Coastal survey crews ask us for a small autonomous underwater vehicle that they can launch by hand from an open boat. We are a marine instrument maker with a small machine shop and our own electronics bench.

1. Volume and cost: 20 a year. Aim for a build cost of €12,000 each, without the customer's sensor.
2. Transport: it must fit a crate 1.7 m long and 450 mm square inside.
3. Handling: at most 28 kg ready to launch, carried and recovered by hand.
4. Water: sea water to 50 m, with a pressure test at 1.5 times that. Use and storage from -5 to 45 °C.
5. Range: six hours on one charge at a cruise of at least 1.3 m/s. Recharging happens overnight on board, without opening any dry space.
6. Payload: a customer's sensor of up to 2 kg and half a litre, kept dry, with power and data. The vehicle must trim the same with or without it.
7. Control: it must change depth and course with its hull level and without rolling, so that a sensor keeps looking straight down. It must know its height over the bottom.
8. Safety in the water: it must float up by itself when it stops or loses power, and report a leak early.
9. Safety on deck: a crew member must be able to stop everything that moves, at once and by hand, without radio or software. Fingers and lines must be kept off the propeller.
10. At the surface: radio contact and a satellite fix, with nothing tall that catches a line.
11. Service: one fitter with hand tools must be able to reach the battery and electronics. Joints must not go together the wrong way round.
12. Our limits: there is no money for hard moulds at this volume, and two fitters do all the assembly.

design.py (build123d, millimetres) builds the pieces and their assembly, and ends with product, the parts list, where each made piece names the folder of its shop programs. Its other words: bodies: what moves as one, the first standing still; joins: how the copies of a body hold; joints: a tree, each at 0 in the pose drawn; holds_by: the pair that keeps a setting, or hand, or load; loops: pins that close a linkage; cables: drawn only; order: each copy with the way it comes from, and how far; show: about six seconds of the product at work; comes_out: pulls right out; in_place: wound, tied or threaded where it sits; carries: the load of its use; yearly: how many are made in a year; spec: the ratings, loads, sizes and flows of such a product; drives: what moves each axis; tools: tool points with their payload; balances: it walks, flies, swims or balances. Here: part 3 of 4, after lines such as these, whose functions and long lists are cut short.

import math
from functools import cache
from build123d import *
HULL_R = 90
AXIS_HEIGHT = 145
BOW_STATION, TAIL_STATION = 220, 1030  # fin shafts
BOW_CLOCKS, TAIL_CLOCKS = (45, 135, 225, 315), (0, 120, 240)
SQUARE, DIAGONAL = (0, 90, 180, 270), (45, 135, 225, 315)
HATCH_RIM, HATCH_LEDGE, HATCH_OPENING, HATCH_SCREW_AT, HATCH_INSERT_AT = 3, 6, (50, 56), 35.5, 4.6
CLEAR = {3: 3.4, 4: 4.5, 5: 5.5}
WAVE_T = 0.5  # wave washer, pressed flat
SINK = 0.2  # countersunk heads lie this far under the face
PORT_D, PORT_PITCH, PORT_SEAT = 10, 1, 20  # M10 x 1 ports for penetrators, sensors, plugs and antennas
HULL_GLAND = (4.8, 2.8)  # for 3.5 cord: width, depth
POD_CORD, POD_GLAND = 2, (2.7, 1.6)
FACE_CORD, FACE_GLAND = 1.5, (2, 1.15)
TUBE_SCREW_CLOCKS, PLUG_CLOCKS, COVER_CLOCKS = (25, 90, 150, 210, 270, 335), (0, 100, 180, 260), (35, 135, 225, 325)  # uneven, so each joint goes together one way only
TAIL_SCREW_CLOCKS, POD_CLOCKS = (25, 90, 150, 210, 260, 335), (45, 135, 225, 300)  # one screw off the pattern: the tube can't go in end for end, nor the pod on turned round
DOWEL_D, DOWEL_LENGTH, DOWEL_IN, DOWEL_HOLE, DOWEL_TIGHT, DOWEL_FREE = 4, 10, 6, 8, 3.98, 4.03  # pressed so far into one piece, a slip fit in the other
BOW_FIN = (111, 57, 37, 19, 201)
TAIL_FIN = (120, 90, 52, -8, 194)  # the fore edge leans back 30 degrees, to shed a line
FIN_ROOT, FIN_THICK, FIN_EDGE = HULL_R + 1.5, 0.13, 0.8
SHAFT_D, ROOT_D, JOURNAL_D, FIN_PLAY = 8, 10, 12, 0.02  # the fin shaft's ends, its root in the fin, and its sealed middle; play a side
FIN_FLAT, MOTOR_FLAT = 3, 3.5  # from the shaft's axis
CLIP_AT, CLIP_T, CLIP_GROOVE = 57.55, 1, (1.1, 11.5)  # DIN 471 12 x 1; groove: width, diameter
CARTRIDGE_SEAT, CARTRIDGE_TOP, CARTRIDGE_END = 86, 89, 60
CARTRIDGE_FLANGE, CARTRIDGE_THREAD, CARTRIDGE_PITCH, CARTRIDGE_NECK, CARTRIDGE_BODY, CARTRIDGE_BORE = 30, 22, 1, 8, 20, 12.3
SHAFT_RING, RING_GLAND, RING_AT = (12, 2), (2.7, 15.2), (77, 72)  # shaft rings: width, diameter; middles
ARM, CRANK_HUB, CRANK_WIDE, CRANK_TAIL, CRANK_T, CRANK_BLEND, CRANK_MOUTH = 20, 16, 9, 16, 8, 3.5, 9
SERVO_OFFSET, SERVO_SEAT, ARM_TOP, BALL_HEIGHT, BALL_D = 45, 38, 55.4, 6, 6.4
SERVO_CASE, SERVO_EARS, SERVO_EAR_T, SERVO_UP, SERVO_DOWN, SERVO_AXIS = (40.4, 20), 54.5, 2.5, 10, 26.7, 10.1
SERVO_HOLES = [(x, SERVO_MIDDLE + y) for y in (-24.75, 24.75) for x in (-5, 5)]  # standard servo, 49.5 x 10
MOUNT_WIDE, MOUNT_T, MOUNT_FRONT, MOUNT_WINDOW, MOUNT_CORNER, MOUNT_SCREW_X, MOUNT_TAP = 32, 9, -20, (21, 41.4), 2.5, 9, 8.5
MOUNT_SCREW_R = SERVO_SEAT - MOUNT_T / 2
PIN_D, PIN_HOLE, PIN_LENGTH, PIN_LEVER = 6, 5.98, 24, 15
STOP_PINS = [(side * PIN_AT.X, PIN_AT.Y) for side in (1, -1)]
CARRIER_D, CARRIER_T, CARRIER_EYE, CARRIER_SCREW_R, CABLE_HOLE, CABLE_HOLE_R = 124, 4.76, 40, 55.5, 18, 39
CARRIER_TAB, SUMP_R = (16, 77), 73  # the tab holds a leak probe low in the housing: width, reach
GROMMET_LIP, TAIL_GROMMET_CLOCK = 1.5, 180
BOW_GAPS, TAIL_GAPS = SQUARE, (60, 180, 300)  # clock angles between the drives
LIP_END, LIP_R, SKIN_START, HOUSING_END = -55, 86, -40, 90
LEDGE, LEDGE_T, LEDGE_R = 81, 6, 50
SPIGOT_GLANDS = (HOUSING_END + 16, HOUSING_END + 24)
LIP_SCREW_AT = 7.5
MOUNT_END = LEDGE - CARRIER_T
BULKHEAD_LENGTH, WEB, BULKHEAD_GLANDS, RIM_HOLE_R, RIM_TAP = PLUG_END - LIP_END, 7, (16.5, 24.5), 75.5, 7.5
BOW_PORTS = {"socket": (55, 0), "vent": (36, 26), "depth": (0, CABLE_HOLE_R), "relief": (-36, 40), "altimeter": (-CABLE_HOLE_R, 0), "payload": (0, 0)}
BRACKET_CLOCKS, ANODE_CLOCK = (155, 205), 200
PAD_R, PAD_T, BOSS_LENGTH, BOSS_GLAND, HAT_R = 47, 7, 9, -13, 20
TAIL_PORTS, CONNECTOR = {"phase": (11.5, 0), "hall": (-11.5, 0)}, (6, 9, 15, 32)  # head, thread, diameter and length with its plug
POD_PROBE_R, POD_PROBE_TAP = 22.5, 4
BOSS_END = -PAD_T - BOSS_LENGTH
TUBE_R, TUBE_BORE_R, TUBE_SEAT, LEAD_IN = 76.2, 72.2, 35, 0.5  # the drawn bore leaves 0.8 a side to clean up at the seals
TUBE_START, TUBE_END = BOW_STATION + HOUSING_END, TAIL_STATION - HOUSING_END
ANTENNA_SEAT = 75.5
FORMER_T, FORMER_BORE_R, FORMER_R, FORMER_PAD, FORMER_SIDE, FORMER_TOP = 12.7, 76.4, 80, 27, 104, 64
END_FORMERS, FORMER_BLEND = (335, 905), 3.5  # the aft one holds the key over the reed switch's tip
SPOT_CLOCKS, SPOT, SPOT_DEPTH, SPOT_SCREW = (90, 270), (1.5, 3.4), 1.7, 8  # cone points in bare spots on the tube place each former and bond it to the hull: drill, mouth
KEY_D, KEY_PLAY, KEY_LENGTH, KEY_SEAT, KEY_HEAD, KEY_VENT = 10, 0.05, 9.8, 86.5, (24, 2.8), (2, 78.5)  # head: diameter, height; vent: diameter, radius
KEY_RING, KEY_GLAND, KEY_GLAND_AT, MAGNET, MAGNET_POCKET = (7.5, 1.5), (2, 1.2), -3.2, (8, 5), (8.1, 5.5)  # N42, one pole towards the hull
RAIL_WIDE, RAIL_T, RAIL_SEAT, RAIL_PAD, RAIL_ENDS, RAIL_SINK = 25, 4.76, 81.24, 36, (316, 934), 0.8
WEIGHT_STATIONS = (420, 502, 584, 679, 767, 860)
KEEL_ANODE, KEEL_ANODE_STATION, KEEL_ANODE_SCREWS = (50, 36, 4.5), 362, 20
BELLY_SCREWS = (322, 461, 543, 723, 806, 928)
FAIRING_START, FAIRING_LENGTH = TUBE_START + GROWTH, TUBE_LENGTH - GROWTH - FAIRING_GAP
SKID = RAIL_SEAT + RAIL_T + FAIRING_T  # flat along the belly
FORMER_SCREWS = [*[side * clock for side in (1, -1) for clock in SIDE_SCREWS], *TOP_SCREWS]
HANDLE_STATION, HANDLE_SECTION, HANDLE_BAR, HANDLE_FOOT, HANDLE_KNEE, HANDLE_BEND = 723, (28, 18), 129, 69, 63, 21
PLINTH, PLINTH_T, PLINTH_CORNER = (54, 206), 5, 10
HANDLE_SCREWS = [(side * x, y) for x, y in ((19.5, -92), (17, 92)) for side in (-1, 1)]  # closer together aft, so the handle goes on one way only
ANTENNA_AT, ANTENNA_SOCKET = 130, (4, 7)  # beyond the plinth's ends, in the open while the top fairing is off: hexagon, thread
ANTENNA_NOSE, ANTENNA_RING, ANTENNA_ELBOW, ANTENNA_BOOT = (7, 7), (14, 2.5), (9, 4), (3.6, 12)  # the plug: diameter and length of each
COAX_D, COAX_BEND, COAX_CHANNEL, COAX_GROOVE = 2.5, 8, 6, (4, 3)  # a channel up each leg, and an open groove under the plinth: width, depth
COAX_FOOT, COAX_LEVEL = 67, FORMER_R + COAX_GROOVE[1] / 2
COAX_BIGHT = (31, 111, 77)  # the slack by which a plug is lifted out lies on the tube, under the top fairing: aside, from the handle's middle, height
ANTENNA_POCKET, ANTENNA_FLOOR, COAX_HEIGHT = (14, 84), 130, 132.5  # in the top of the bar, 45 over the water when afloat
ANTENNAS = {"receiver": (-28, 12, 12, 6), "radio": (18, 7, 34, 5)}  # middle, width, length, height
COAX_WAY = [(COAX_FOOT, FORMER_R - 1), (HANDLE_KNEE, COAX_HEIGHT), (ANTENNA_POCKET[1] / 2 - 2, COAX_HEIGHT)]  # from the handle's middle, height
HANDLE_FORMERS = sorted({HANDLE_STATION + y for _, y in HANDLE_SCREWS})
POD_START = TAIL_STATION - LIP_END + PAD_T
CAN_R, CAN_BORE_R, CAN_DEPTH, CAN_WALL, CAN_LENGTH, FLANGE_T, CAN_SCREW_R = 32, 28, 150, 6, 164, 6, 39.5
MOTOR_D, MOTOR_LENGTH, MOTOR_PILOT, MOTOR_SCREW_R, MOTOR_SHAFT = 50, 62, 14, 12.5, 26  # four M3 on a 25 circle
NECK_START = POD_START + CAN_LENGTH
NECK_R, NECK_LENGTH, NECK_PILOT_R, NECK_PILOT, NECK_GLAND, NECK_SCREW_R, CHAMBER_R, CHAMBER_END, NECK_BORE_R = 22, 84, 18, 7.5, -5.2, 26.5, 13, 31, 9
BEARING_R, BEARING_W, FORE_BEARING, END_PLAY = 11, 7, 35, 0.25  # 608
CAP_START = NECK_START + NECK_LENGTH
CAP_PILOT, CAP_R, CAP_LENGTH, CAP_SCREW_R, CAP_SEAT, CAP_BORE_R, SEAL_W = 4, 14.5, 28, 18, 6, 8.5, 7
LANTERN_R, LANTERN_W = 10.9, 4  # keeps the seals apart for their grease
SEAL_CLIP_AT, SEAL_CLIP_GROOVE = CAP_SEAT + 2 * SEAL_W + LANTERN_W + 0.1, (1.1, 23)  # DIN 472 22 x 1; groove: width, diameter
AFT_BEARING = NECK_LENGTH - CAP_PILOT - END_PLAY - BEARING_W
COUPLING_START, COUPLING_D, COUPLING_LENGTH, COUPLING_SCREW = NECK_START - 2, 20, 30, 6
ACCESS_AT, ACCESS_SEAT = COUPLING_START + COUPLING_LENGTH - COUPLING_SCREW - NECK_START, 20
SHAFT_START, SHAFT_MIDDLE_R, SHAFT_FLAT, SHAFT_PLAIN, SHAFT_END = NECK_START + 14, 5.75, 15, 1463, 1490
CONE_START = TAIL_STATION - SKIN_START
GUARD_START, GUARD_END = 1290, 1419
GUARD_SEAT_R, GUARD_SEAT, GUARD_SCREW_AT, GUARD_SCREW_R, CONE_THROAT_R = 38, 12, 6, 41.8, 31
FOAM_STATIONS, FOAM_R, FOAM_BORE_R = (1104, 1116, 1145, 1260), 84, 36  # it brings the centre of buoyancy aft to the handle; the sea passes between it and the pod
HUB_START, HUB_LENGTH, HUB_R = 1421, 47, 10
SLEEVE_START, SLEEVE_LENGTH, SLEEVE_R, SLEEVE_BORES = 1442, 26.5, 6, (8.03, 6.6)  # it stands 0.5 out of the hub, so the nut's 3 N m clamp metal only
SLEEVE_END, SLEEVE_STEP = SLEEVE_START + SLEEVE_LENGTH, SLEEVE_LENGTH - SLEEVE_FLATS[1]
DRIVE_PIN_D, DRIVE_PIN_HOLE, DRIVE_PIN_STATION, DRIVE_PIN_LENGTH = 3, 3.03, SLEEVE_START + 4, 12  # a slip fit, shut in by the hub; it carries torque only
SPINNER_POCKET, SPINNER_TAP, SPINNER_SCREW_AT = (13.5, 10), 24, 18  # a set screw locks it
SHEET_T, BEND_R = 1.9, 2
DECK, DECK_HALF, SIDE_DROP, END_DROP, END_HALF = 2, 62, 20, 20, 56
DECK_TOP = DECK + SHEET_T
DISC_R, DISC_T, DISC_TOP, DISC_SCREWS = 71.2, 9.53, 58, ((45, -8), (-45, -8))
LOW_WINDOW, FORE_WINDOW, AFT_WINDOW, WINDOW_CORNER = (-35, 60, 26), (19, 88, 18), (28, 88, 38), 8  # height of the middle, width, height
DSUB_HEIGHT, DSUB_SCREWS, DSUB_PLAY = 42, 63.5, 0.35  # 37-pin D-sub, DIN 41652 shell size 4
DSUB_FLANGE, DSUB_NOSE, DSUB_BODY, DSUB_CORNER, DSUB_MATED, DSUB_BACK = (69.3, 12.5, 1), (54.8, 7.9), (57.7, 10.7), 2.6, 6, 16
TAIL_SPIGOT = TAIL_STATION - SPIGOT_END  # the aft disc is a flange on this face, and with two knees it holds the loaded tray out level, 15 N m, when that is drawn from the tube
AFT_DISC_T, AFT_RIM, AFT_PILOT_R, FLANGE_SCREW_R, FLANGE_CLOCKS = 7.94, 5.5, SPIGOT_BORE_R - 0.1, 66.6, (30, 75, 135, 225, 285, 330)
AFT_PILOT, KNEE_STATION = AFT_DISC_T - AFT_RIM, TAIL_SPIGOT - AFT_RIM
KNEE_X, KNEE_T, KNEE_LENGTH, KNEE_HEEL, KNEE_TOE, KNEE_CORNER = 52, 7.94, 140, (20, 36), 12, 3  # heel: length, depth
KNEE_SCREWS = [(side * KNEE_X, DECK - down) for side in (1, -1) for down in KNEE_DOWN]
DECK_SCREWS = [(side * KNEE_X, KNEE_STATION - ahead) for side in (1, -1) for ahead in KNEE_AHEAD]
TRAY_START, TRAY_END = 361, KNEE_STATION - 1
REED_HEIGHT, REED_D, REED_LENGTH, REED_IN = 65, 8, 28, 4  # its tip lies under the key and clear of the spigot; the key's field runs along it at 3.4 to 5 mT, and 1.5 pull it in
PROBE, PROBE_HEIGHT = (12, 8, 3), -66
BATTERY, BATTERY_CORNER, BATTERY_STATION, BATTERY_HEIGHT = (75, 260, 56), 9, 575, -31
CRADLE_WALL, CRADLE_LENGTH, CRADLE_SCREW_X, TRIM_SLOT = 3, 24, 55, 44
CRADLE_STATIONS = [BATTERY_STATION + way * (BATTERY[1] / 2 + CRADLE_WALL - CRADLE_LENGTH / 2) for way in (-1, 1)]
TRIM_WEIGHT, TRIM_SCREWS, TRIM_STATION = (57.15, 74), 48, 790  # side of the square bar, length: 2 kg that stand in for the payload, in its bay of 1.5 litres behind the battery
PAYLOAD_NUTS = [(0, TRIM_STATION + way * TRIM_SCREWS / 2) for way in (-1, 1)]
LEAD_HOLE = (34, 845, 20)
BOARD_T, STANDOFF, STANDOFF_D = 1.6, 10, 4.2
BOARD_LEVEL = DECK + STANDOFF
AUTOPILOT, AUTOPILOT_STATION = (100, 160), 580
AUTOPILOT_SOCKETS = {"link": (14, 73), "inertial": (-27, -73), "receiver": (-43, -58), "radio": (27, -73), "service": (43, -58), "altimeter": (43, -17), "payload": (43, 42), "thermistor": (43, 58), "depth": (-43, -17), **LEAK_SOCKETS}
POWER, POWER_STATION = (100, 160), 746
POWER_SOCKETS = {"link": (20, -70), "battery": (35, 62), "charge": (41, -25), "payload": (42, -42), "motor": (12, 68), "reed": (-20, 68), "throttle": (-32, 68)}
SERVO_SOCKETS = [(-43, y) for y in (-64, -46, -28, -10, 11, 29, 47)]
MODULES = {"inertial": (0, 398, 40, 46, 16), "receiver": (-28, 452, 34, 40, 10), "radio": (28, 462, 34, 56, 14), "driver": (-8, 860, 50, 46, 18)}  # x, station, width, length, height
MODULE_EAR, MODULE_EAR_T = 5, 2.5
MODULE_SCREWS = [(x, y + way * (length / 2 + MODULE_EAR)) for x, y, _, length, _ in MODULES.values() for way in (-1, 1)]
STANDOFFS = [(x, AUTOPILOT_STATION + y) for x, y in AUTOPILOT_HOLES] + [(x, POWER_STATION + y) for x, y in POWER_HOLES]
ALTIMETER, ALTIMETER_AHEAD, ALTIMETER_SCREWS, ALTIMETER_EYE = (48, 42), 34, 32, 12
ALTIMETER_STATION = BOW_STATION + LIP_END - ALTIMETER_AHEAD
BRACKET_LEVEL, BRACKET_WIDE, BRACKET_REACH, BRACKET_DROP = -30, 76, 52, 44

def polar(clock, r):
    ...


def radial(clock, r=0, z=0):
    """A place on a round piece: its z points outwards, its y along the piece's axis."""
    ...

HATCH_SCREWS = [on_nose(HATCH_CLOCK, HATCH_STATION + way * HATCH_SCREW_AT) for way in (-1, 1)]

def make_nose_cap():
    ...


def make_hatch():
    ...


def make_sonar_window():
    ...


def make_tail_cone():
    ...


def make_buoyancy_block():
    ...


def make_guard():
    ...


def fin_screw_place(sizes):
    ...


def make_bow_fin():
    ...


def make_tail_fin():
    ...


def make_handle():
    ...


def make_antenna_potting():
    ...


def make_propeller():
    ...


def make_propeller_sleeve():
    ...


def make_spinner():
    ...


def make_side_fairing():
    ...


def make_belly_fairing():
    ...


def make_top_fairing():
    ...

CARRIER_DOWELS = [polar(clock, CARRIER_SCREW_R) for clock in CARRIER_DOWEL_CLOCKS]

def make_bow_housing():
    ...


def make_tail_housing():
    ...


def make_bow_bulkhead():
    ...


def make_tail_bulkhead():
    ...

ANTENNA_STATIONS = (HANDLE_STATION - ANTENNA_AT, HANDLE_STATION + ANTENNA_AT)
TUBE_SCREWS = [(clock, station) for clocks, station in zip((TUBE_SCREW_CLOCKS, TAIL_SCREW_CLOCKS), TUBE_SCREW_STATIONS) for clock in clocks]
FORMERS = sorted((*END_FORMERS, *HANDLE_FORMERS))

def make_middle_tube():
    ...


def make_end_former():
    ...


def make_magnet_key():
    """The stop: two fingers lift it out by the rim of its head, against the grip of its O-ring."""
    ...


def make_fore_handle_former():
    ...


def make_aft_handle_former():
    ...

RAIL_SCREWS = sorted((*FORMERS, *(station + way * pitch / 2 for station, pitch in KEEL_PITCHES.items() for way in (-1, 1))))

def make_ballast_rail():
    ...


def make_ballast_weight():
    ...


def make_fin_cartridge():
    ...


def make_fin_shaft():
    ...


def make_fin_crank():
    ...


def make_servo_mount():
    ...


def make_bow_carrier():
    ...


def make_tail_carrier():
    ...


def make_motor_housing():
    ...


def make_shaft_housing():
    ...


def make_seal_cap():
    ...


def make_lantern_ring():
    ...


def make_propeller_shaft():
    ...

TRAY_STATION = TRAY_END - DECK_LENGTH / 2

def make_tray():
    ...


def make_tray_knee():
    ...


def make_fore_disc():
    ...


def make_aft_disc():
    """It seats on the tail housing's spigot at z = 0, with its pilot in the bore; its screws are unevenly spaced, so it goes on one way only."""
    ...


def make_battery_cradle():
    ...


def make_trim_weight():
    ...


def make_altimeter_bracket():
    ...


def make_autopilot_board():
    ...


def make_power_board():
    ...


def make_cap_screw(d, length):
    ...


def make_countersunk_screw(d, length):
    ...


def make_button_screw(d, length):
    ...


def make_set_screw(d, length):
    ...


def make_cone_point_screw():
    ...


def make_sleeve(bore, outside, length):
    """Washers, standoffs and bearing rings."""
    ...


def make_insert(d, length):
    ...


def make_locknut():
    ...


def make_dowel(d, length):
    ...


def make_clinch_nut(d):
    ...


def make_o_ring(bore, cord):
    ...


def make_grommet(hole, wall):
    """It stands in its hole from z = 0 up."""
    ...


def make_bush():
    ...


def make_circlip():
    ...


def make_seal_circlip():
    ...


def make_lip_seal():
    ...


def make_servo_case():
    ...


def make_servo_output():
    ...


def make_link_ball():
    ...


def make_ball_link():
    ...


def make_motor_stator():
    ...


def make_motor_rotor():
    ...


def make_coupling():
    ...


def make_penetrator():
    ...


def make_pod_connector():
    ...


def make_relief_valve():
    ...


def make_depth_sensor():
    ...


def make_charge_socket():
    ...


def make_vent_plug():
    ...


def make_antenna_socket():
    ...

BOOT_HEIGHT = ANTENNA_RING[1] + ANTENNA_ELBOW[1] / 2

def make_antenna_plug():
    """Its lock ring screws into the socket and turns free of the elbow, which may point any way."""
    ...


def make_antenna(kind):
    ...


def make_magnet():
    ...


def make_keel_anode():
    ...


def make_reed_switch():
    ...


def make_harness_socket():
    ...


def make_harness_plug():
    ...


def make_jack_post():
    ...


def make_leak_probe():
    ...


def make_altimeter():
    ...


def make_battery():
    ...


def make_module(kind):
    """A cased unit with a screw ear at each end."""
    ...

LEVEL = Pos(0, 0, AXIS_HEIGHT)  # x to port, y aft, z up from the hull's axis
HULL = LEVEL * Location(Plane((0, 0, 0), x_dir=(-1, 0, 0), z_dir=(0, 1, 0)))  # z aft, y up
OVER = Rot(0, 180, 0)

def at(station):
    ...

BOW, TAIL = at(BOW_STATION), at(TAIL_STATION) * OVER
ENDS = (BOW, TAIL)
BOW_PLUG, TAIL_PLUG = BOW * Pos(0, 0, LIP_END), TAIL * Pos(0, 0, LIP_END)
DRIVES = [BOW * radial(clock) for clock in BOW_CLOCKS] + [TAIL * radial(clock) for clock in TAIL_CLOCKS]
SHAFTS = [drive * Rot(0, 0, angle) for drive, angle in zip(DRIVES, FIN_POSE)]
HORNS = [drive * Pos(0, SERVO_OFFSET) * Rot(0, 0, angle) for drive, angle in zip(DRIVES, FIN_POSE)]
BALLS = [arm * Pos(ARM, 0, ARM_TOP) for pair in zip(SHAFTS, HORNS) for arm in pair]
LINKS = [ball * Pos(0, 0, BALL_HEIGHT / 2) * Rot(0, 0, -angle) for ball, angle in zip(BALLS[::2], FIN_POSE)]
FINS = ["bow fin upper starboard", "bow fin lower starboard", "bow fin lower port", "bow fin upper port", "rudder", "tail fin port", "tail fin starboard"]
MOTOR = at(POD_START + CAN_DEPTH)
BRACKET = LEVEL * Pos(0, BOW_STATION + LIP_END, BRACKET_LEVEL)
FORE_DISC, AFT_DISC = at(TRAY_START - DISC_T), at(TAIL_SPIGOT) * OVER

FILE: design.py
KNEES = [LEVEL * Location(Plane((side * KNEE_X, KNEE_STATION, DECK), x_dir=(0, -1, 0), z_dir=(-1, 0, 0))) for side in (1, -1)]
REED = AFT_DISC * Pos(0, REED_HEIGHT, AFT_RIM)
HARNESS = FORE_DISC * Pos(0, DSUB_HEIGHT) * OVER
JACK_POSTS = [HARNESS * Pos(side * DSUB_SCREWS / 2, 0, DSUB_FLANGE[2]) for side in (1, -1)]
CRADLES = (at(CRADLE_STATIONS[0]), at(CRADLE_STATIONS[1]) * OVER)
BOW_PORT = {name: BOW_PLUG * Pos(x, y) * OVER for name, (x, y) in BOW_PORTS.items()}
TAIL_PORT = {name: TAIL_PLUG * Pos(x, y, BOSS_END) * OVER for name, (x, y) in TAIL_PORTS.items()}
ANTENNA_PORT = {name: HULL * radial(0, ANTENNA_SEAT, station) for name, station in zip(ANTENNAS, ANTENNA_STATIONS)}
ANTENNA_PLUGS = {name: LEVEL * Pos(0, station, ANTENNA_SEAT + ANTENNA_SOCKET[0]) for name, station in zip(ANTENNAS, ANTENNA_STATIONS)}
ACCESS = at(NECK_START) * radial(0, ACCESS_SEAT, ACCESS_AT)
PORTS = {**ANTENNA_PORT, **BOW_PORT, **TAIL_PORT, "access": ACCESS}
KEY = HULL * radial(0, KEY_SEAT, END_FORMERS[1])
DISC_PROBES = {"fore leak": FORE_DISC * Pos(0, PROBE_HEIGHT, DISC_T)}
SUMP_PROBES = {"aft leak": AFT_DISC * Pos(0, PROBE_HEIGHT, AFT_RIM), **{f"{name} leak": end * Pos(0, -SUMP_R, MOUNT_END) * OVER for name, end in (("bow", BOW), ("tail", TAIL))}, "pod leak": TAIL_PLUG * Pos(0, -POD_PROBE_R, BOSS_END) * OVER}
PROBES = {**DISC_PROBES, **SUMP_PROBES}
SIDES = (at(FAIRING_START), at(FAIRING_START) * Rot(0, 0, 180))


def on_deck(x, station, height=DECK_TOP):
    return LEVEL * Pos(x, station, height)


def on_drives(*places):
    return [drive * place for drive in DRIVES for place in places]


def on_shafts(place):
    return [shaft * place for shaft in SHAFTS]


def facing(stations):
    """Two formers, each with the lead-in of its bore towards the middle of the tube."""
    return [at(stations[0]), at(stations[1]) * OVER]


def ring_of(base, clocks, r, z):
    return [base * Pos(*polar(clock, r), z) for clock in clocks]


def round_hull(clocks, r, stations):
    return [HULL * radial(clock, r, station) for station in stations for clock in clocks]


LIP_STATIONS = (BOW_STATION + LIP_END + LIP_SCREW_AT, TAIL_STATION - LIP_END - LIP_SCREW_AT)
SCREWS = {
    "Tube screw": [HULL * radial(clock, TUBE_R, station) for clock, station in TUBE_SCREWS],
    "Former screw": round_hull(SPOT_CLOCKS, TUBE_R - SPOT[1] / 2 + 0.5 + SPOT_SCREW, FORMERS),
    "Hatch screw": [at(0) * place * Pos(0, 0, -SINK) for place in HATCH_SCREWS],
    "Bulkhead screw": round_hull(PLUG_CLOCKS, LIP_R - SINK, LIP_STATIONS),
    "Cover screw": round_hull(COVER_CLOCKS, HULL_R - 0.1 - SINK, LIP_STATIONS[:1]) + round_hull(COVER_CLOCKS, HULL_R - SINK, LIP_STATIONS[1:]),
    "Fairing screw": round_hull(FORMER_SCREWS, HULL_R, END_FORMERS) + round_hull([180], SKID, BELLY_SCREWS),
    "Rail screw": round_hull([180], RAIL_SEAT + RAIL_T - RAIL_SINK, RAIL_SCREWS),
    "Handle screw": [on_deck(x, HANDLE_STATION + y, FORMER_R + PLINTH_T) for x, y in HANDLE_SCREWS],
    "Guard screw": round_hull(DIAGONAL, GUARD_SCREW_R, [GUARD_START + GUARD_SCREW_AT]),
    "Fin screw": [shaft * Pos(0, 0, FIN_ROOT) * fin_screw_place(BOW_FIN if k < len(BOW_CLOCKS) else TAIL_FIN) * Pos(0, 0, -SINK) for k, shaft in enumerate(SHAFTS)],
    "Servo screw": on_drives(*[Pos(x, SERVO_OFFSET + y, SERVO_SEAT + SERVO_EAR_T + WAVE_T) for x, y in SERVO_HOLES]),
    "Link screw": [ball * Pos(0, 0, BALL_HEIGHT) for ball in BALLS],
    "Crank screw": on_shafts(Pos(0, -FIN_FLAT - 5, ARM_TOP - CRANK_T / 2) * Rot(90, 0, 0)),
    "Mount screw": on_drives(*[Pos(side * MOUNT_SCREW_X, LEDGE, MOUNT_SCREW_R) * Rot(-90, 0, 0) for side in (1, -1)]),
    "Carrier screw": ring_of(BOW, BOW_GAPS, CARRIER_SCREW_R, LEDGE + LEDGE_T) + ring_of(TAIL, TAIL_GAPS, CARRIER_SCREW_R, LEDGE + LEDGE_T),

    "Pod screw": ring_of(at(POD_START), POD_CLOCKS, CAN_SCREW_R, FLANGE_T) + ring_of(at(NECK_START), DIAGONAL, NECK_SCREW_R, FLANGE_T),
    "Cap screw": ring_of(at(CAP_START), SQUARE, CAP_SCREW_R, FLANGE_T),
    "Motor screw": ring_of(MOTOR, DIAGONAL, MOTOR_SCREW_R, CAN_WALL - SINK),
    "Coupling screw": [at(COUPLING_START) * radial(0, MOTOR_FLAT + 6, z) for z in (COUPLING_SCREW, COUPLING_LENGTH - COUPLING_SCREW)],
    "Spinner screw": round_hull([90], 9, [HUB_START + HUB_LENGTH + SPINNER_SCREW_AT]),
    "Anode screw": [place * OVER * Pos(0, 0, 10) for place in ring_of(TAIL_PLUG, [ANODE_CLOCK], RIM_HOLE_R, 0)],
    "Bracket screw": [place * OVER for place in ring_of(BOW_PLUG, BRACKET_CLOCKS, RIM_HOLE_R, -SHEET_T)],
    "Altimeter screw": [BRACKET * Pos(way * ALTIMETER_SCREWS / 2, -ALTIMETER_AHEAD, SHEET_T) for way in (-1, 1)],
    "Flange screw": ring_of(AFT_DISC, FLANGE_CLOCKS, FLANGE_SCREW_R, AFT_RIM),
    "Knee screw": [AFT_DISC * Pos(x, y, -AFT_PILOT) * OVER for x, y in KNEE_SCREWS],
    "Deck screw": [on_deck(x, y) for x, y in DECK_SCREWS],
    "Disc screw": [FORE_DISC * Pos(x, y, -1) * OVER for x, y in DISC_SCREWS],
    "Cradle screw": [on_deck(side * CRADLE_SCREW_X, y, DECK_TOP + WAVE_T) for y in CRADLE_STATIONS for side in (1, -1)],
    "Trim screw": [on_deck(x, y, DECK - TRIM_WEIGHT[0] - WAVE_T) * OVER for x, y in PAYLOAD_NUTS],
    "Board screw": [on_deck(x, y, BOARD_LEVEL + BOARD_T) for x, y in STANDOFFS],
    "Module screw": [on_deck(x, y, DECK_TOP + MODULE_EAR_T) for x, y in MODULE_SCREWS],
    "Probe screw": [probe * Pos(0, 0, PROBE[2]) for probe in DISC_PROBES.values()],
    "Sump screw": [probe * Pos(0, 0, PROBE[2]) for probe in SUMP_PROBES.values()],
    "Plug screw": [post * Pos(0, 0, DSUB_MATED + DSUB_FLANGE[2]) for post in JACK_POSTS],
}
TUBE_RING, PLUG_RING, CAN_RING, NECK_RING = (140, 3.5), (156, 3.5), (52.5, POD_CORD), (32.5, POD_CORD)


def copies(piece, places):
    return [place * piece for place in places]


if __name__ == "__main__":
    assembly = Compound(children=[
        at(TUBE_START) * make_middle_tube(),  # Middle tube-1
        at(0) * make_nose_cap(),  # Nose cap-1
        at(0) * make_hatch(),  # Hatch-1
        at(0) * make_sonar_window(),  # Sonar window-1
        BOW * make_bow_housing(),  # Bow housing-1
        TAIL * make_tail_housing(),  # Tail housing-1
        BOW_PLUG * make_bow_bulkhead(),  # Bow bulkhead-1
        TAIL_PLUG * make_tail_bulkhead(),  # Tail bulkhead-1
        at(CONE_START) * make_tail_cone(),  # Tail cone-1
        at(FOAM_STATIONS[0]) * make_buoyancy_block(),  # Buoyancy block-1
        at(GUARD_START) * make_guard(),  # Guard-1
        on_deck(0, HANDLE_STATION, FORMER_R) * make_handle(),  # Handle-1
        *copies(make_side_fairing(), SIDES),  # Side fairing
        SIDES[0] * make_top_fairing(),  # Top fairing-1
        SIDES[1] * make_belly_fairing(),  # Belly fairing-1
        *copies(make_end_former(), facing(END_FORMERS)),  # End former
        at(HANDLE_FORMERS[0]) * make_fore_handle_former(),  # Fore handle former-1
        at(HANDLE_FORMERS[1]) * OVER * make_aft_handle_former(),  # Aft handle former-1
        HULL * radial(180, RAIL_SEAT, RAIL_ENDS[0]) * make_ballast_rail(),  # Ballast rail-1
        *copies(make_ballast_weight(), [at(station) * Rot(0, 0, 180) for station in WEIGHT_STATIONS]),  # Ballast weight
        HULL * radial(180, RAIL_SEAT, KEEL_ANODE_STATION) * make_keel_anode(),  # Keel anode-1
        *copies(make_o_ring(*TUBE_RING), [end * Pos(0, 0, z + HULL_GLAND[0] / 2) for end in ENDS for z in SPIGOT_GLANDS]),  # Tube O-ring
        *copies(make_o_ring(*PLUG_RING), [plug * Pos(0, 0, z + HULL_GLAND[0] / 2) for plug in (BOW_PLUG, TAIL_PLUG) for z in BULKHEAD_GLANDS]),  # Bulkhead O-ring
        # fin drives
        *copies(make_bow_fin(), on_shafts(Pos(0, 0, FIN_ROOT))[:len(BOW_CLOCKS)]),  # Bow fin
        *copies(make_tail_fin(), on_shafts(Pos(0, 0, FIN_ROOT))[len(BOW_CLOCKS):]),  # Tail fin
        *copies(make_fin_shaft(), SHAFTS),  # Fin shaft
        *copies(make_fin_cartridge(), on_drives(Pos(0, 0, CARTRIDGE_SEAT))),  # Fin cartridge
        *copies(make_bush(), on_drives(Pos(0, 0, CARTRIDGE_TOP), Pos(0, 0, CARTRIDGE_END) * OVER)),  # Fin bush
        *copies(make_o_ring(*SHAFT_RING), on_drives(*[Pos(0, 0, r) for r in RING_AT])),  # Fin shaft O-ring
        *copies(make_o_ring(CARTRIDGE_THREAD + 0.5, FACE_CORD), on_drives(Pos(0, 0, CARTRIDGE_SEAT - FACE_GLAND[1] / 2))),  # Cartridge O-ring
        *copies(make_circlip(), on_shafts(Pos(0, 0, CLIP_AT + 0.05))),  # Circlip
        *copies(make_fin_crank(), on_shafts(Pos(0, 0, ARM_TOP))),  # Fin crank
        *copies(make_link_ball(), BALLS),  # Link ball
        *copies(make_ball_link(), LINKS),  # Ball link
        *copies(make_servo_case(), on_drives(Pos(0, SERVO_OFFSET, SERVO_SEAT))),  # Servo case
        *copies(make_servo_output(), [horn * Pos(0, 0, SERVO_SEAT) for horn in HORNS]),  # Servo output
        *copies(make_sleeve(4.3, 9, WAVE_T), [place * Pos(0, 0, -WAVE_T) for place in SCREWS["Servo screw"]]),  # Servo spring washer
        *copies(make_servo_mount(), on_drives(Pos(0, 0, SERVO_SEAT))),  # Servo mount
        *copies(make_dowel(PIN_D, PIN_LENGTH), on_drives(*[Pos(x, y, SERVO_SEAT - MOUNT_T) for x, y in STOP_PINS])),  # Stop pin
        *copies(make_dowel(DOWEL_D, DOWEL_LENGTH), on_drives(Pos(0, MOUNT_END - DOWEL_IN, MOUNT_SCREW_R) * Rot(-90, 0, 0))),  # Mount dowel
        *copies(make_dowel(DOWEL_D, DOWEL_LENGTH), [end * Pos(x, y, LEDGE + DOWEL_IN - DOWEL_LENGTH) for end in ENDS for x, y in CARRIER_DOWELS]),  # Carrier dowel
        BOW * Pos(0, 0, MOUNT_END) * make_bow_carrier(),  # Bow carrier-1
        TAIL * Pos(0, 0, MOUNT_END) * make_tail_carrier(),  # Tail carrier-1
        *copies(make_grommet(CABLE_HOLE, CARRIER_T), ring_of(BOW, BOW_GAPS, CABLE_HOLE_R, MOUNT_END) + ring_of(TAIL, [TAIL_GROMMET_CLOCK], CABLE_HOLE_R, MOUNT_END)),  # Carrier grommet
        *copies(make_grommet(CARRIER_EYE, CARRIER_T), [end * Pos(0, 0, MOUNT_END) for end in ENDS]),  # Eye grommet
        # propeller drive
        at(POD_START) * make_motor_housing(),  # Motor housing-1
        at(NECK_START) * make_shaft_housing(),  # Shaft housing-1
        at(CAP_START) * make_seal_cap(),  # Seal cap-1
        MOTOR * make_motor_stator(),  # Motor stator-1
        MOTOR * make_motor_rotor(),  # Motor rotor-1
        at(COUPLING_START) * make_coupling(),  # Coupling-1
        at(SHAFT_START) * make_propeller_shaft(),  # Propeller shaft-1
        *copies(make_sleeve(SHAFT_D, 12.5, BEARING_W), [at(NECK_START + z) for z in (FORE_BEARING, AFT_BEARING)]),  # Bearing inner ring
        *copies(make_sleeve(12.6, 2 * BEARING_R, BEARING_W), [at(NECK_START + z) for z in (FORE_BEARING, AFT_BEARING)]),  # Bearing outer ring
        *copies(make_lip_seal(), [at(CAP_START + CAP_SEAT + k * (SEAL_W + LANTERN_W)) for k in (0, 1)]),  # Lip seal
        at(CAP_START + CAP_SEAT + SEAL_W) * make_lantern_ring(),  # Lantern ring-1
        at(CAP_START + SEAL_CLIP_AT + 0.05) * make_seal_circlip(),  # Seal circlip-1
        TAIL_PLUG * Pos(0, 0, BOSS_GLAND + POD_GLAND[0] / 2) * make_o_ring(*CAN_RING),  # Motor housing O-ring-1
        at(NECK_START + NECK_GLAND + POD_GLAND[0] / 2) * make_o_ring(*NECK_RING),  # Shaft housing O-ring-1
        at(CAP_START - FACE_GLAND[1] / 2) * make_o_ring(2 * BEARING_R + 0.5, FACE_CORD),  # Seal cap O-ring-1
        at(DRIVE_PIN_STATION) * Rot(0, 90, 0) * Pos(0, 0, -DRIVE_PIN_LENGTH / 2) * make_dowel(DRIVE_PIN_D, DRIVE_PIN_LENGTH),  # Drive pin-1
        at(HUB_START) * make_propeller(),  # Propeller-1
        at(SLEEVE_START) * make_propeller_sleeve(),  # Propeller sleeve-1
        at(SLEEVE_END) * make_sleeve(6.4, 12, 1.6),  # Propeller washer-1
        at(SLEEVE_END + 1.6) * make_locknut(),  # Propeller nut-1
        at(HUB_START + HUB_LENGTH) * make_spinner(),  # Spinner-1
        # through the hull
        *copies(make_antenna_socket(), ANTENNA_PORT.values()),  # Antenna socket
        *copies(make_antenna_plug(), ANTENNA_PLUGS.values()),  # Antenna plug
        on_deck(0, HANDLE_STATION + ANTENNAS["receiver"][0], ANTENNA_FLOOR) * make_antenna("receiver"),  # Satellite antenna-1
        on_deck(0, HANDLE_STATION + ANTENNAS["radio"][0], ANTENNA_FLOOR) * make_antenna("radio"),  # Radio antenna-1
        on_deck(0, HANDLE_STATION, FORMER_R) * make_antenna_potting(),  # Antenna potting-1
        BOW_PORT["socket"] * make_charge_socket(),  # Charge socket-1
        BOW_PORT["depth"] * make_depth_sensor(),  # Depth sensor-1
        BOW_PORT["relief"] * make_relief_valve(),  # Relief valve-1
        BOW_PORT["altimeter"] * make_penetrator(),  # Penetrator-1
        TAIL_PORT["phase"] * make_pod_connector(),  # Phase connector-1
        TAIL_PORT["hall"] * make_pod_connector(),  # Hall connector-1
        *copies(make_vent_plug(), [BOW_PORT["vent"], ACCESS, BOW_PORT["payload"]]),  # Vent plug
        *copies(make_o_ring(PORT_D + 0.5, FACE_CORD), [port * Pos(0, 0, FACE_GLAND[1] / 2) for port in PORTS.values()]),  # Port O-ring
        SCREWS["Anode screw"][0] * Pos(0, 0, -10) * make_sleeve(CLEAR[5], 19, 10),  # Anode-1
        BRACKET * make_altimeter_bracket(),  # Altimeter bracket-1
        BRACKET * Pos(0, -ALTIMETER_AHEAD) * make_altimeter(),  # Altimeter-1
        KEY * make_magnet_key(),  # Magnet key-1
        KEY * Pos(0, 0, MAGNET_POCKET[1] - MAGNET[1] - KEY_LENGTH) * make_magnet(),  # Key magnet-1
        KEY * Pos(0, 0, KEY_GLAND_AT + KEY_GLAND[0] / 2) * make_o_ring(*KEY_RING),  # Key O-ring-1
        # tray
        on_deck(0, TRAY_STATION, DECK) * make_tray(),  # Tray-1
        FORE_DISC * make_fore_disc(),  # Fore disc-1
        AFT_DISC * make_aft_disc(),  # Aft disc-1
        HARNESS * make_harness_socket(),  # Harness socket-1
        HARNESS * make_harness_plug(),  # Harness plug-1
        *copies(make_jack_post(), JACK_POSTS),  # Jack post
        *copies(make_tray_knee(), KNEES),  # Tray knee
        *copies(make_sleeve(5.3, 15, 1), [place * Pos(0, 0, -1) for place in SCREWS["Disc screw"]]),  # Disc washer
        *copies(make_clinch_nut(5), [at(TRAY_START + SHEET_T) * Pos(x, y) for x, y in DISC_SCREWS]),  # Disc nut
        on_deck(0, BATTERY_STATION, BATTERY_HEIGHT) * make_battery(),  # Battery-1
        *copies(make_battery_cradle(), CRADLES),  # Battery cradle
        *copies(make_insert(4, 6), [place * Pos(0, 0, -WAVE_T - SHEET_T) for place in SCREWS["Cradle screw"]]),  # Cradle insert
        *copies(make_sleeve(4.3, 9, WAVE_T), [place * Pos(0, 0, -WAVE_T) for place in SCREWS["Cradle screw"]]),  # Cradle spring washer
        on_deck(*LEAD_HOLE[:2], DECK) * make_grommet(LEAD_HOLE[2], SHEET_T),  # Tray grommet-1
        on_deck(0, TRIM_STATION, DECK) * make_trim_weight(),  # Trim weight-1
        *copies(make_sleeve(5.3, 10, WAVE_T), [place * Pos(0, 0, -WAVE_T) for place in SCREWS["Trim screw"]]),  # Trim spring washer
        *copies(make_clinch_nut(5), [on_deck(x, y) for x, y in PAYLOAD_NUTS]),  # Payload nut
        *copies(make_sleeve(3, STANDOFF_D, STANDOFF), [on_deck(x, y, DECK) for x, y in STANDOFFS]),  # Standoff
        *copies(make_clinch_nut(3), [on_deck(x, y, DECK) * OVER for x, y in MODULE_SCREWS]),  # Clinch nut
        on_deck(0, AUTOPILOT_STATION, BOARD_LEVEL) * make_autopilot_board(),  # Autopilot board-1
        on_deck(0, POWER_STATION, BOARD_LEVEL) * make_power_board(),  # Power board-1
        on_deck(*MODULES["inertial"][:2]) * make_module("inertial"),  # Inertial unit-1
        on_deck(*MODULES["receiver"][:2]) * make_module("receiver"),  # Satellite receiver-1
        on_deck(*MODULES["radio"][:2]) * make_module("radio"),  # Radio modem-1
        on_deck(*MODULES["driver"][:2]) * make_module("driver"),  # Motor driver-1
        REED * make_reed_switch(),  # Reed switch-1
        *copies(make_leak_probe(), PROBES.values()),  # Leak probe
        # screws
        *copies(make_insert(3, 4), round_hull(DIAGONAL, GUARD_SEAT_R - 0.1, [GUARD_START + GUARD_SCREW_AT])),  # Guard insert
        *copies(make_insert(3, 4), [at(0) * place * Pos(0, 0, -HATCH_INSERT_AT) for place in HATCH_SCREWS]),  # Hatch insert
        *copies(make_countersunk_screw(3, 8), SCREWS["Hatch screw"]),  # Hatch screw
        *copies(make_button_screw(4, 8), SCREWS["Tube screw"]),  # Tube screw
        *copies(make_cone_point_screw(), SCREWS["Former screw"]),  # Former screw
        *copies(make_countersunk_screw(4, 10), SCREWS["Bulkhead screw"]),  # Bulkhead screw
        *copies(make_countersunk_screw(4, 8), SCREWS["Cover screw"]),  # Cover screw
        *copies(make_countersunk_screw(4, 8), SCREWS["Fairing screw"]),  # Fairing screw
        *copies(make_countersunk_screw(4, 8), SCREWS["Rail screw"]),  # Rail screw
        *copies(make_countersunk_screw(5, 10), SCREWS["Handle screw"]),  # Handle screw
        *copies(make_countersunk_screw(3, 8), SCREWS["Guard screw"]),  # Guard screw
        *copies(make_countersunk_screw(3, 8), SCREWS["Fin screw"]),  # Fin screw
        *copies(make_button_screw(4, 10), SCREWS["Servo screw"]),  # Servo screw
        *copies(make_button_screw(3, 10), SCREWS["Link screw"]),  # Link screw
        *copies(make_set_screw(4, 5), SCREWS["Crank screw"]),  # Crank screw
        *copies(make_cap_screw(4, 12), SCREWS["Mount screw"]),  # Mount screw
        *copies(make_cap_screw(4, 12), SCREWS["Carrier screw"]),  # Carrier screw
        *copies(make_cap_screw(4, 12), SCREWS["Pod screw"]),  # Pod screw
        *copies(make_cap_screw(3, 12), SCREWS["Cap screw"]),  # Cap screw
        *copies(make_countersunk_screw(3, 10), SCREWS["Motor screw"]),  # Motor screw
        *copies(make_set_screw(4, 6), SCREWS["Coupling screw"]),  # Coupling screw
        *copies(make_set_screw(3, 6), SCREWS["Spinner screw"]),  # Spinner screw
        *copies(make_cap_screw(5, 16), SCREWS["Anode screw"]),  # Anode screw
        *copies(make_button_screw(4, 8), SCREWS["Bracket screw"]),  # Bracket screw
        *copies(make_button_screw(3, 8), SCREWS["Altimeter screw"]),  # Altimeter screw
        *copies(make_cap_screw(3, 12), SCREWS["Flange screw"]),  # Flange screw
        *copies(make_cap_screw(4, 16), SCREWS["Knee screw"]),  # Knee screw
        *copies(make_button_screw(4, 10), SCREWS["Deck screw"]),  # Deck screw
        *copies(make_cap_screw(5, 16), SCREWS["Disc screw"]),  # Disc screw
        *copies(make_button_screw(4, 8), SCREWS["Cradle screw"]),  # Cradle screw
        *copies(make_cap_screw(5, 65), SCREWS["Trim screw"]),  # Trim screw
        *copies(make_button_screw(3, 6), SCREWS["Board screw"]),  # Board screw
        *copies(make_button_screw(3, 6), SCREWS["Module screw"]),  # Module screw
        *copies(make_button_screw(3, 10), SCREWS["Probe screw"]),  # Probe screw
        *copies(make_button_screw(3, 6), SCREWS["Sump screw"]),  # Sump screw
        *copies(make_cap_screw(3, 5), SCREWS["Plug screw"]),  # Plug screw
    ])

# ---------------------------------------------------------------- product

YELLOW, RED = "#b9c400 paint", "#d01018 plastic"
ALUMINIUM, STAINLESS, ACETAL = "aluminium 6061-T6", "stainless steel 316", "acetal (POM)"
ANODISED = "anodised aluminium"
SERVO = "hobby servo standard 60 g, digital, 180 deg, 2 N m, 6.8 V, 2.5 A at stall, with potentiometer and aluminium horn"
LINK = "ball link M3, 45 between centres"
THRUSTER = "brushless motor 50 x 62, 24 V 150 W, 120 KV, 0.6 N m, with Hall sensor encoder"
POURED = "castable polyurethane resin for sea water, yellow, poured in place"
FORWARD, AFT, UPWARD, DOWNWARD = [0, -1, 0], [0, 1, 0], [0, 0, 1], [0, 0, -1]


def made(name, material, finish, *threads):
    return {name: {"folder": name.lower().replace(" ", "_"), "material": material, "finish": finish, **({"threads": list(threads)} if threads else {})}}


def bought(name, what, material, finish, grams=None, *threads, **more):
    return {name: {"bought": what, "material": material, "finish": finish, **({"grams": grams} if grams else {}), **({"threads": list(threads)} if threads else {}), **more}}


def screw(name, what, finish="stainless steel"):
    return bought(name, what, STAINLESS, finish)


def o_ring(name, bore, cord):
    return bought(name, f"ORING {bore:g}x{cord:g}", "rubber NBR", "black rubber")


def thread(male, d, pitch, place, length):
    """A thread that runs from a place down its z."""
    return {"male": male, "d": d, "pitch": pitch, "from": point(place), "to": point(place * Pos(0, 0, -length))}


def bonded_insert(name):
    return bought(name, "grooved threaded bush M3 x 4, 4 across, for bonding", STAINLESS, "stainless steel", 0.2, thread(False, 3, 0.5, Pos(0, 0), 4))


def port_thread(length):
    return thread(True, PORT_D, PORT_PITCH, Pos(0, 0, 0), length)


def point(place):
    return [round(v, 3) for v in place.position]


def way(place, direction=(0, 0, 1)):
    return [round(v, 5) for v in (place * Pos(direction)).position - place.position]


def names(piece, *numbers):
    return [f"{piece}-{n}" for n in numbers]


def put(what, direction=None, travel=0):
    what = [what] if isinstance(what, str) else what
    return {"put": what, "from": direction, "travel": travel} if direction else {"put": what}


def driven(piece, *numbers, travel=20):
    """The steps that drive these screws, all of them if none is named; those that share a direction go in one step."""
    steps = {}
    for n in numbers or range(1, len(SCREWS[piece]) + 1):
        steps.setdefault(tuple(way(SCREWS[piece][n - 1])), []).append(f"{piece}-{n}")
    return [put(what, list(direction), travel) for direction, what in steps.items()]


def flange_steps():
    """The aft disc's screws come in from the side, ahead of their holes."""
    return [{"put": [f"Flange screw-{n}"], "path": [[0, -20, 0], way(AFT_DISC, (*polar(clock, 30), 0))]} for n, clock in enumerate(FLANGE_CLOCKS, 1)]


def ported(fitting, port):
    """A fitting and its O-ring, screwed into their port."""
    outward = way(PORTS[port])
    return [put(f"Port O-ring-{list(PORTS).index(port) + 1}", outward, 10), put(fitting, outward, 25)]


def probed(name):
    """A leak probe and its screw."""
    n = list(PROBES).index(name) + 1
    return [put(f"Leak probe-{n}", way(PROBES[name]), 10), *(driven("Probe screw", n) if name in DISC_PROBES else driven("Sump screw", n - len(DISC_PROBES)))]


def fin_copy(n):
    return f"Bow fin-{n}" if n <= len(BOW_CLOCKS) else f"Tail fin-{n - len(BOW_CLOCKS)}"


def servo_steps(n):
    drive = DRIVES[n - 1]
    out, ears = way(drive), range(4 * n - 3, 4 * n + 1)
    return {"group": f"servo {n}", "steps": [
        put(f"Servo mount-{n}"), put(names("Stop pin", 2 * n - 1, 2 * n), out, 15), put(f"Mount dowel-{n}", way(drive, (0, 1, 0)), 12), put([f"Servo case-{n}", f"Servo output-{n}"], out, 35),
        put(names("Servo spring washer", *ears), out, 15), *driven("Servo screw", *ears),
        put(f"Fin crank-{n}", out, 30), put([f"Ball link-{n}", *names("Link ball", 2 * n - 1, 2 * n)], out, 15), *driven("Link screw", 2 * n - 1, 2 * n)]}


def cartridge_steps(n):
    out, inward = way(DRIVES[n - 1]), way(DRIVES[n - 1], (0, 0, -1))
    return {"group": f"cartridge {n}", "steps": [
        put(f"Fin cartridge-{n}"), put(f"Fin shaft O-ring-{2 * n}", inward, 20), put(f"Fin shaft O-ring-{2 * n - 1}", out, 20), put(f"Fin bush-{2 * n - 1}", out, 12), put(f"Fin bush-{2 * n}", inward, 12),
        put(f"Fin shaft-{n}", out, 50), put(f"Circlip-{n}", inward, 15), put(f"Cartridge O-ring-{n}", inward, 45)]}


def section_steps(end, numbers, outward):
    """A housing with its carrier, servos and cartridges, open at its outer end."""
    inward = [-v for v in outward]
    mounts = [step for n in numbers for step in (put(f"@servo {n}", outward, 20), *driven("Mount screw", 2 * n - 1, 2 * n))]
    shafts = [step for n in numbers for step in (put(f"@cartridge {n}", way(DRIVES[n - 1]), 50), *driven("Crank screw", n))]
    grommets = ["Eye grommet-1", *names("Carrier grommet", 1, 2, 3, 4)] if end == "Bow" else ["Eye grommet-2", "Carrier grommet-5"]
    first = 1 if end == "Bow" else 3
    rings, dowels = names("Tube O-ring", first, first + 1), names("Carrier dowel", first, first + 1)
    return [*map(servo_steps, numbers), *map(cartridge_steps, numbers), {"group": f"{end} drives", "steps": [put(f"{end} carrier-1"), put(grommets, inward, 12), *probed(f"{end.lower()} leak"), *mounts]},
            {"group": f"{end} section", "steps": [
                put(f"{end} housing-1"), put(dowels, inward, 15), put(f"@{end} drives", outward, 150), *driven("Carrier screw", *numbers), *shafts, put(rings[0], inward, 30), put(rings[1], inward, 30)]}]


def harness(d, colour, *corners, bend=None):
    """A lead through corners (x, station, height), which are rounded to four diameters if no bend, or list of bends, is given."""
    corners = [Vector(x, y, z + AXIS_HEIGHT) for x, y, z in corners]
    runs = [b - a for a, b in zip(corners, corners[1:])]
    through = [(corners[0], runs[0])]
    bends = bend if isinstance(bend, list) else [bend or 4 * d] * len(runs)
    for corner, before, after, radius in zip(corners[1:], runs, runs[1:], bends):
        reach = radius * math.tan(math.radians(before.get_angle(after)) / 2)
        through += [(corner - before.normalized() * reach, before), (corner + after.normalized() * reach, after)]
    through.append((corners[-1], runs[-1]))
    return {"d": d, "finish": f"{colour} plastic", "through": [["hull", [round(v, 2) for v in spot], [round(v, 4) for v in run.normalized()]] for spot, run in through]}


def spot(place):
    x, y, z = place.position
    return x, y, z - AXIS_HEIGHT


def rising(x, y, lane, start=BOARD_LEVEL + BOARD_T):
    """From a socket straight up to a lane's height."""
    return [(x, y, start), (x, y, lane)]


def from_autopilot(name, lane):
    x, y = AUTOPILOT_SOCKETS[name]
    return rising(x, AUTOPILOT_STATION + y, lane)


def from_power(name, lane):
    x, y = POWER_SOCKETS[name]
    return rising(x, POWER_STATION + y, lane)


def to_module(kind, lane, across=0, along=0):
    x, y, _, _, high = MODULES[kind]
    return rising(x + across, y + along, lane, DECK_TOP + high)[::-1]


BATTERY_END = BATTERY_STATION + BATTERY[1] / 2
AFT_FACE = TAIL_SPIGOT + AFT_PILOT
SOCKET_BACK, PLUG_BACK = TRAY_START + 1, TRAY_START - DISC_T - DSUB_BACK
HARNESS_WAYS = {name: 5.5 * (k - 4) for k, name in enumerate(("depth", *FINS[:len(BOW_CLOCKS)], "bow leak", "service", "charge", "altimeter"))}
POWER_PITCH = 7.2  # XT60


def by_harness_plug(name, d, colour, aft, fore):
    """A lead from a board to the socket on the fore disc, and its second half from the plug into the bow."""
    x, (across, _, height) = HARNESS_WAYS[name], fore[0]
    return [harness(d, colour, *aft, (x, SOCKET_BACK + 25, DSUB_HEIGHT), (x, SOCKET_BACK, DSUB_HEIGHT)),
            harness(d, colour, (x, PLUG_BACK, DSUB_HEIGHT), (x, PLUG_BACK - 13.5, DSUB_HEIGHT), (across, PLUG_BACK - 23.5, height), *fore)]

def servo_leads(k):
    drive, (x, y) = DRIVES[k], SERVO_SOCKETS[k]
    r, side = SERVO_SEAT - SERVO_DOWN + 4, -22
    servo = spot(drive * Pos(0, SERVO_OFFSET + SERVO_AXIS, r))
    if k < len(BOW_CLOCKS):
        lane = 27 + 3 * k
        return by_harness_plug(FINS[k], 2.6, "orange", [*rising(x, POWER_STATION + y, lane), (side, POWER_STATION + y - 24, lane), (side, SOCKET_BACK + 70, lane)], [servo])
    lane = 44 - 3 * k
    return [harness(2.6, "orange", *rising(x, POWER_STATION + y, lane), (side, POWER_STATION + y + 24, lane), (side, AFT_FACE + 2, lane), spot(drive * Pos(0, LEDGE + 10, r)), servo)]


def dry_end(port, inside):
    return spot(PORTS[port] * Pos(0, 0, -inside))


def to_socket(above):
    """Between the bow's starboard drives to the charge socket."""
    x, y, z = dry_end("socket", 12)
    return [(-CABLE_HOLE_R, y + 45, z + above), (x, y + 15, z + above), (x, y, z + above)]


def under_deck(height):
    """From the battery's end, beside the payload's bay, to the grommet in the deck."""
    return [(22, BATTERY_END, height), (22, BATTERY_END + 10, height), (LEAD_HOLE[0], BATTERY_END + 30, height)]


def power_wires(way, colour):
    """One pole, 4 mm2 from the battery to the power board and 2.5 mm2 from there to the motor driver."""
    (x, y), aside, lane = LEAD_HOLE[:2], way * 2.2, 48
    plug = lambda name: rising(POWER_SOCKETS[name][0], POWER_STATION + POWER_SOCKETS[name][1] + way * POWER_PITCH / 2, lane - aside)
    return [harness(4, colour, *under_deck(BATTERY_HEIGHT + aside), (x, y - aside, BATTERY_HEIGHT + aside), (x, y - aside, lane - aside), *plug("battery")[::-1], bend=12),
            harness(3.5, colour, *plug("motor"), *to_module("driver", lane - aside, 4, -8 - way * POWER_PITCH / 2))]


def thermistor_lead():
    (x, y), height, lane = LEAD_HOLE[:2], BATTERY_HEIGHT + 6, 36
    return harness(1.5, "white", *under_deck(height), (x + 4.5, y, height), (x + 4.5, y, lane), (AUTOPILOT_SOCKETS["thermistor"][0], y - 15, lane), *from_autopilot("thermistor", lane)[::-1])


def to_tail_port(port, above=0):
    """Between the tail's servos to a connector in the bulkhead."""
    x, y, z = dry_end(port, CONNECTOR[1])
    gap = x / 2.5, above - 3
    return [(gap[0], TAIL_STATION - LEDGE - 8, gap[1]), (gap[0], TAIL_STATION + 15, gap[1]), (x, y - 25, z + above), (x, y, z + above)]


def pod_plug(port):
    return spot(PORTS[port] * Pos(0, 0, CONNECTOR[0] + CONNECTOR[3]))


def motor_leads(d, colour, port, across):
    """A connector's own lead to the driver's aft end, and the motor's lead to that connector's plug."""
    middle, station, _, length, _ = MODULES["driver"]
    (x, y, z), height = pod_plug(port), DECK_TOP + 12
    return [harness(d, colour, (middle + across, station + length / 2, height), (middle + across, AFT_FACE + 6, height), *to_tail_port(port)),
            harness(d, colour, (x, y, z), (x, POD_START + CAN_DEPTH - MOTOR_LENGTH, z))]


def antenna_leads(kind, lane):
    """From a module to its socket in the tube, and from that socket's plug round a bight of slack, under the plinth and up the handle's leg to the antenna."""
    (x, y, z), module, (middle, _, length, _) = dry_end(kind, ANTENNA_SOCKET[1]), to_module(kind, lane, 0, 12), ANTENNAS[kind]
    side, (aside, near, low) = math.copysign(1, middle), COAX_BIGHT
    way = [(aside, ANTENNA_AT, low), (aside, near, low), (0, near, COAX_LEVEL), (0, COAX_FOOT, COAX_LEVEL), (0, *COAX_WAY[1]), (0, abs(middle) + length / 2, COAX_HEIGHT)]
    return [harness(COAX_D, "grey", (x, y, z), (x, y, lane), (module[0][0], module[0][1] + 60, lane), *module),
            harness(COAX_D, "grey", spot(ANTENNA_PLUGS[kind] * Pos(ANTENNA_BOOT[1], 0, BOOT_HEIGHT)), *[(across, HANDLE_STATION + side * along, height) for across, along, height in way], bend=[*[COAX_BEND] * 4, HANDLE_BEND])]


def probe_end(name):
    return spot(PROBES[name] * Pos(0, PROBE[1] / 2, PROBE[2] / 2))


def leak_lead(name, lane, end):
    """To a probe on one of the tray's discs."""
    x, y, z = probe_end(name)
    behind, upper, lower = y + end * (DISC_T + 8), FORE_WINDOW[0], LOW_WINDOW[0]
    return harness(1.5, "blue", *from_autopilot(name, lane), (-37, y - 60 * end, lane), (-37, y - 15 * end, upper), (-37, behind, upper), (-20, behind, lower), (x, y, lower), (x, y, z))


def to_sump(name, end):
    """Through a carrier's lowest grommet and down to its probe."""
    x, y, z = probe_end(name)
    return [(x, y - 15 * end, -CABLE_HOLE_R), (x, y + 8 * end, -CABLE_HOLE_R), (x, y + 8 * end, z + 18), (x, y, z + 6), (x, y, z)]


def aft_from_autopilot(name, lane):
    return [*from_autopilot(name, lane), (-30, POWER_STATION, lane), (-30, AFT_FACE + 6, lane)]


def pod_leak_leads():
    """Two pins of the Hall connector carry the pod's probe."""
    (x, y, z), (px, py, pz) = pod_plug("hall"), probe_end("pod leak")
    return [harness(1.5, "blue", *aft_from_autopilot("pod leak", 42), *to_tail_port("hall", 3)),
            harness(1.5, "blue", (x, y, z - 4), (x, y + 8, z - 4), (px, y + 8, pz + 5), (px, py + 5, pz + 5), (px, py, pz))]


# Electrics
# 22 V rail: battery, 30 A fuse on the power board. The pack has two thermistors that share no wire: one is its protection board's alone, which allows
#   charging from 0 to 45 C with the key in or out; the other, a 10k NTC insulated from the cells, has its own two-core lead to the autopilot.
#   Charged at 5 A through the socket behind the hatch: two contacts a pole, a 10 A blade fuse and two 10 A diodes that keep the wet pins dead.
# 22 V drive rail, 24 A peak: the power board's high-side switch, on only while the magnet key closes the reed switch. Each branch has its own fuse:
#   Motor, 15 A peak, 20 A fuse: the motor driver, by the phase lead (3 x 1.5 mm2) and the Hall lead, which plug in at the tail bulkhead; throttle pulses by the power board.
#   Servos, 6.1 A with all seven stalled, 10 A fuse: each has its own 6.8 V, 4 A converter for 0.8 A at work and 2.5 A at stall, and its own lead; pulses from the autopilot by the link lead.
#   Payload, 2 A, 3 A fuse: a socket on the power board, a serial port on the autopilot, and a plugged port in the bow bulkhead for its sensor.
#   Logic, 5 V 1 A, 2 A fuse: autopilot by the link lead, and from its ports the inertial unit, receiver, radio, altimeter, depth sensor, service line,
#     and five leak probes, one in each room where water can gather. The antennas reach receiver and radio by coaxial leads.
# Board plugs differ wherever a swap would do harm. Autopilot: 5 V serial ports JST PH 4, self-fed serial ports PH 3, the 3.3 V depth sensor PH 5, probes and thermistor PH 2.
#   Power board: reed switch XH 2, servos XH 3, payload XH 4, throttle PH 3, charge VH 2, battery and motor XT60 of opposite sex.
# All that is in the bow passes the 37-pin harness plug on the fore disc: servos 12, depth 4, altimeter 4, charge 4, service 3, leak 2, and 8 spare for the payload.
# The leads are laced together; those of the bow, of both bulkheads, of the motor and of the antennas have a loop of slack, 450 long inside the tube at the antennas, and are drawn taut
CABLES = [
    *power_wires(-1, "red"), *power_wires(1, "black"), thermistor_lead(),
    *motor_leads(6, "black", "phase", 14),
    *motor_leads(4, "white", "hall", -10),
    harness(2, "white", *from_power("throttle", 34), *to_module("driver", 34, -16, -14)),
    harness(2, "yellow", *from_power("reed", REED_HEIGHT - 10), (-14, ANTENNA_STATIONS[1], REED_HEIGHT - 5), *[spot(REED * Pos(0, 0, REED_LENGTH - REED_IN + ahead)) for ahead in (8, 0)]),
    harness(3.8, "grey", *from_power("link", 32), *from_autopilot("link", 32)[::-1], bend=11.5),
    harness(2, "white", *from_autopilot("inertial", 30), *to_module("inertial", 30, -10, 12)),
    harness(2, "white", *from_autopilot("receiver", 26), *to_module("receiver", 26, -8, -8)),
    harness(2, "white", *from_autopilot("radio", 29), *to_module("radio", 29, 0, -12)),
    *by_harness_plug("charge", 3, "red", [*from_power("charge", 42), (30, POWER_STATION - 60, 42), (30, 520, 42)], to_socket(1.8)),
    *by_harness_plug("service", 2, "green", from_autopilot("service", 38), to_socket(-1.8)),
    *by_harness_plug("depth", 2, "green", [*from_autopilot("depth", 24), (-39, SOCKET_BACK + 70, 24)], [dry_end("depth", 16)]),
    *by_harness_plug("altimeter", 4, "black", [*from_autopilot("altimeter", 34), (39, SOCKET_BACK + 70, 34)],
                     [(CABLE_HOLE_R, ALTIMETER_STATION + 4, 0), (0, ALTIMETER_STATION, 0), (0, ALTIMETER_STATION, BRACKET_LEVEL + 6)]),
    *by_harness_plug("bow leak", 1.5, "blue", [*from_autopilot("bow leak", 45), (-12, SOCKET_BACK + 70, 45)], to_sump("bow leak", -1)),
    leak_lead("fore leak", 42, -1),
    leak_lead("aft leak", 38, 1),
    harness(1.5, "blue", *aft_from_autopilot("tail leak", 40), *to_sump("tail leak", 1)),
    *pod_leak_leads(),
    *antenna_leads("receiver", 50),
    *antenna_leads("radio", 56),
    *[lead for k in range(len(DRIVES)) for lead in servo_leads(k)],
]

NUMBERS = range(1, len(DRIVES) + 1)
BOW_NUMBERS, TAIL_NUMBERS = NUMBERS[:len(BOW_CLOCKS)], NUMBERS[len(BOW_CLOCKS):]
BEARING_RINGS = [[f"Bearing inner ring-{n}", f"Bearing outer ring-{n}"] for n in (1, 2)]
CARTRIDGE_PORT = lambda clock: thread(False, CARTRIDGE_THREAD, CARTRIDGE_PITCH, radial(clock, CARTRIDGE_SEAT - FACE_GLAND[1]), 7)
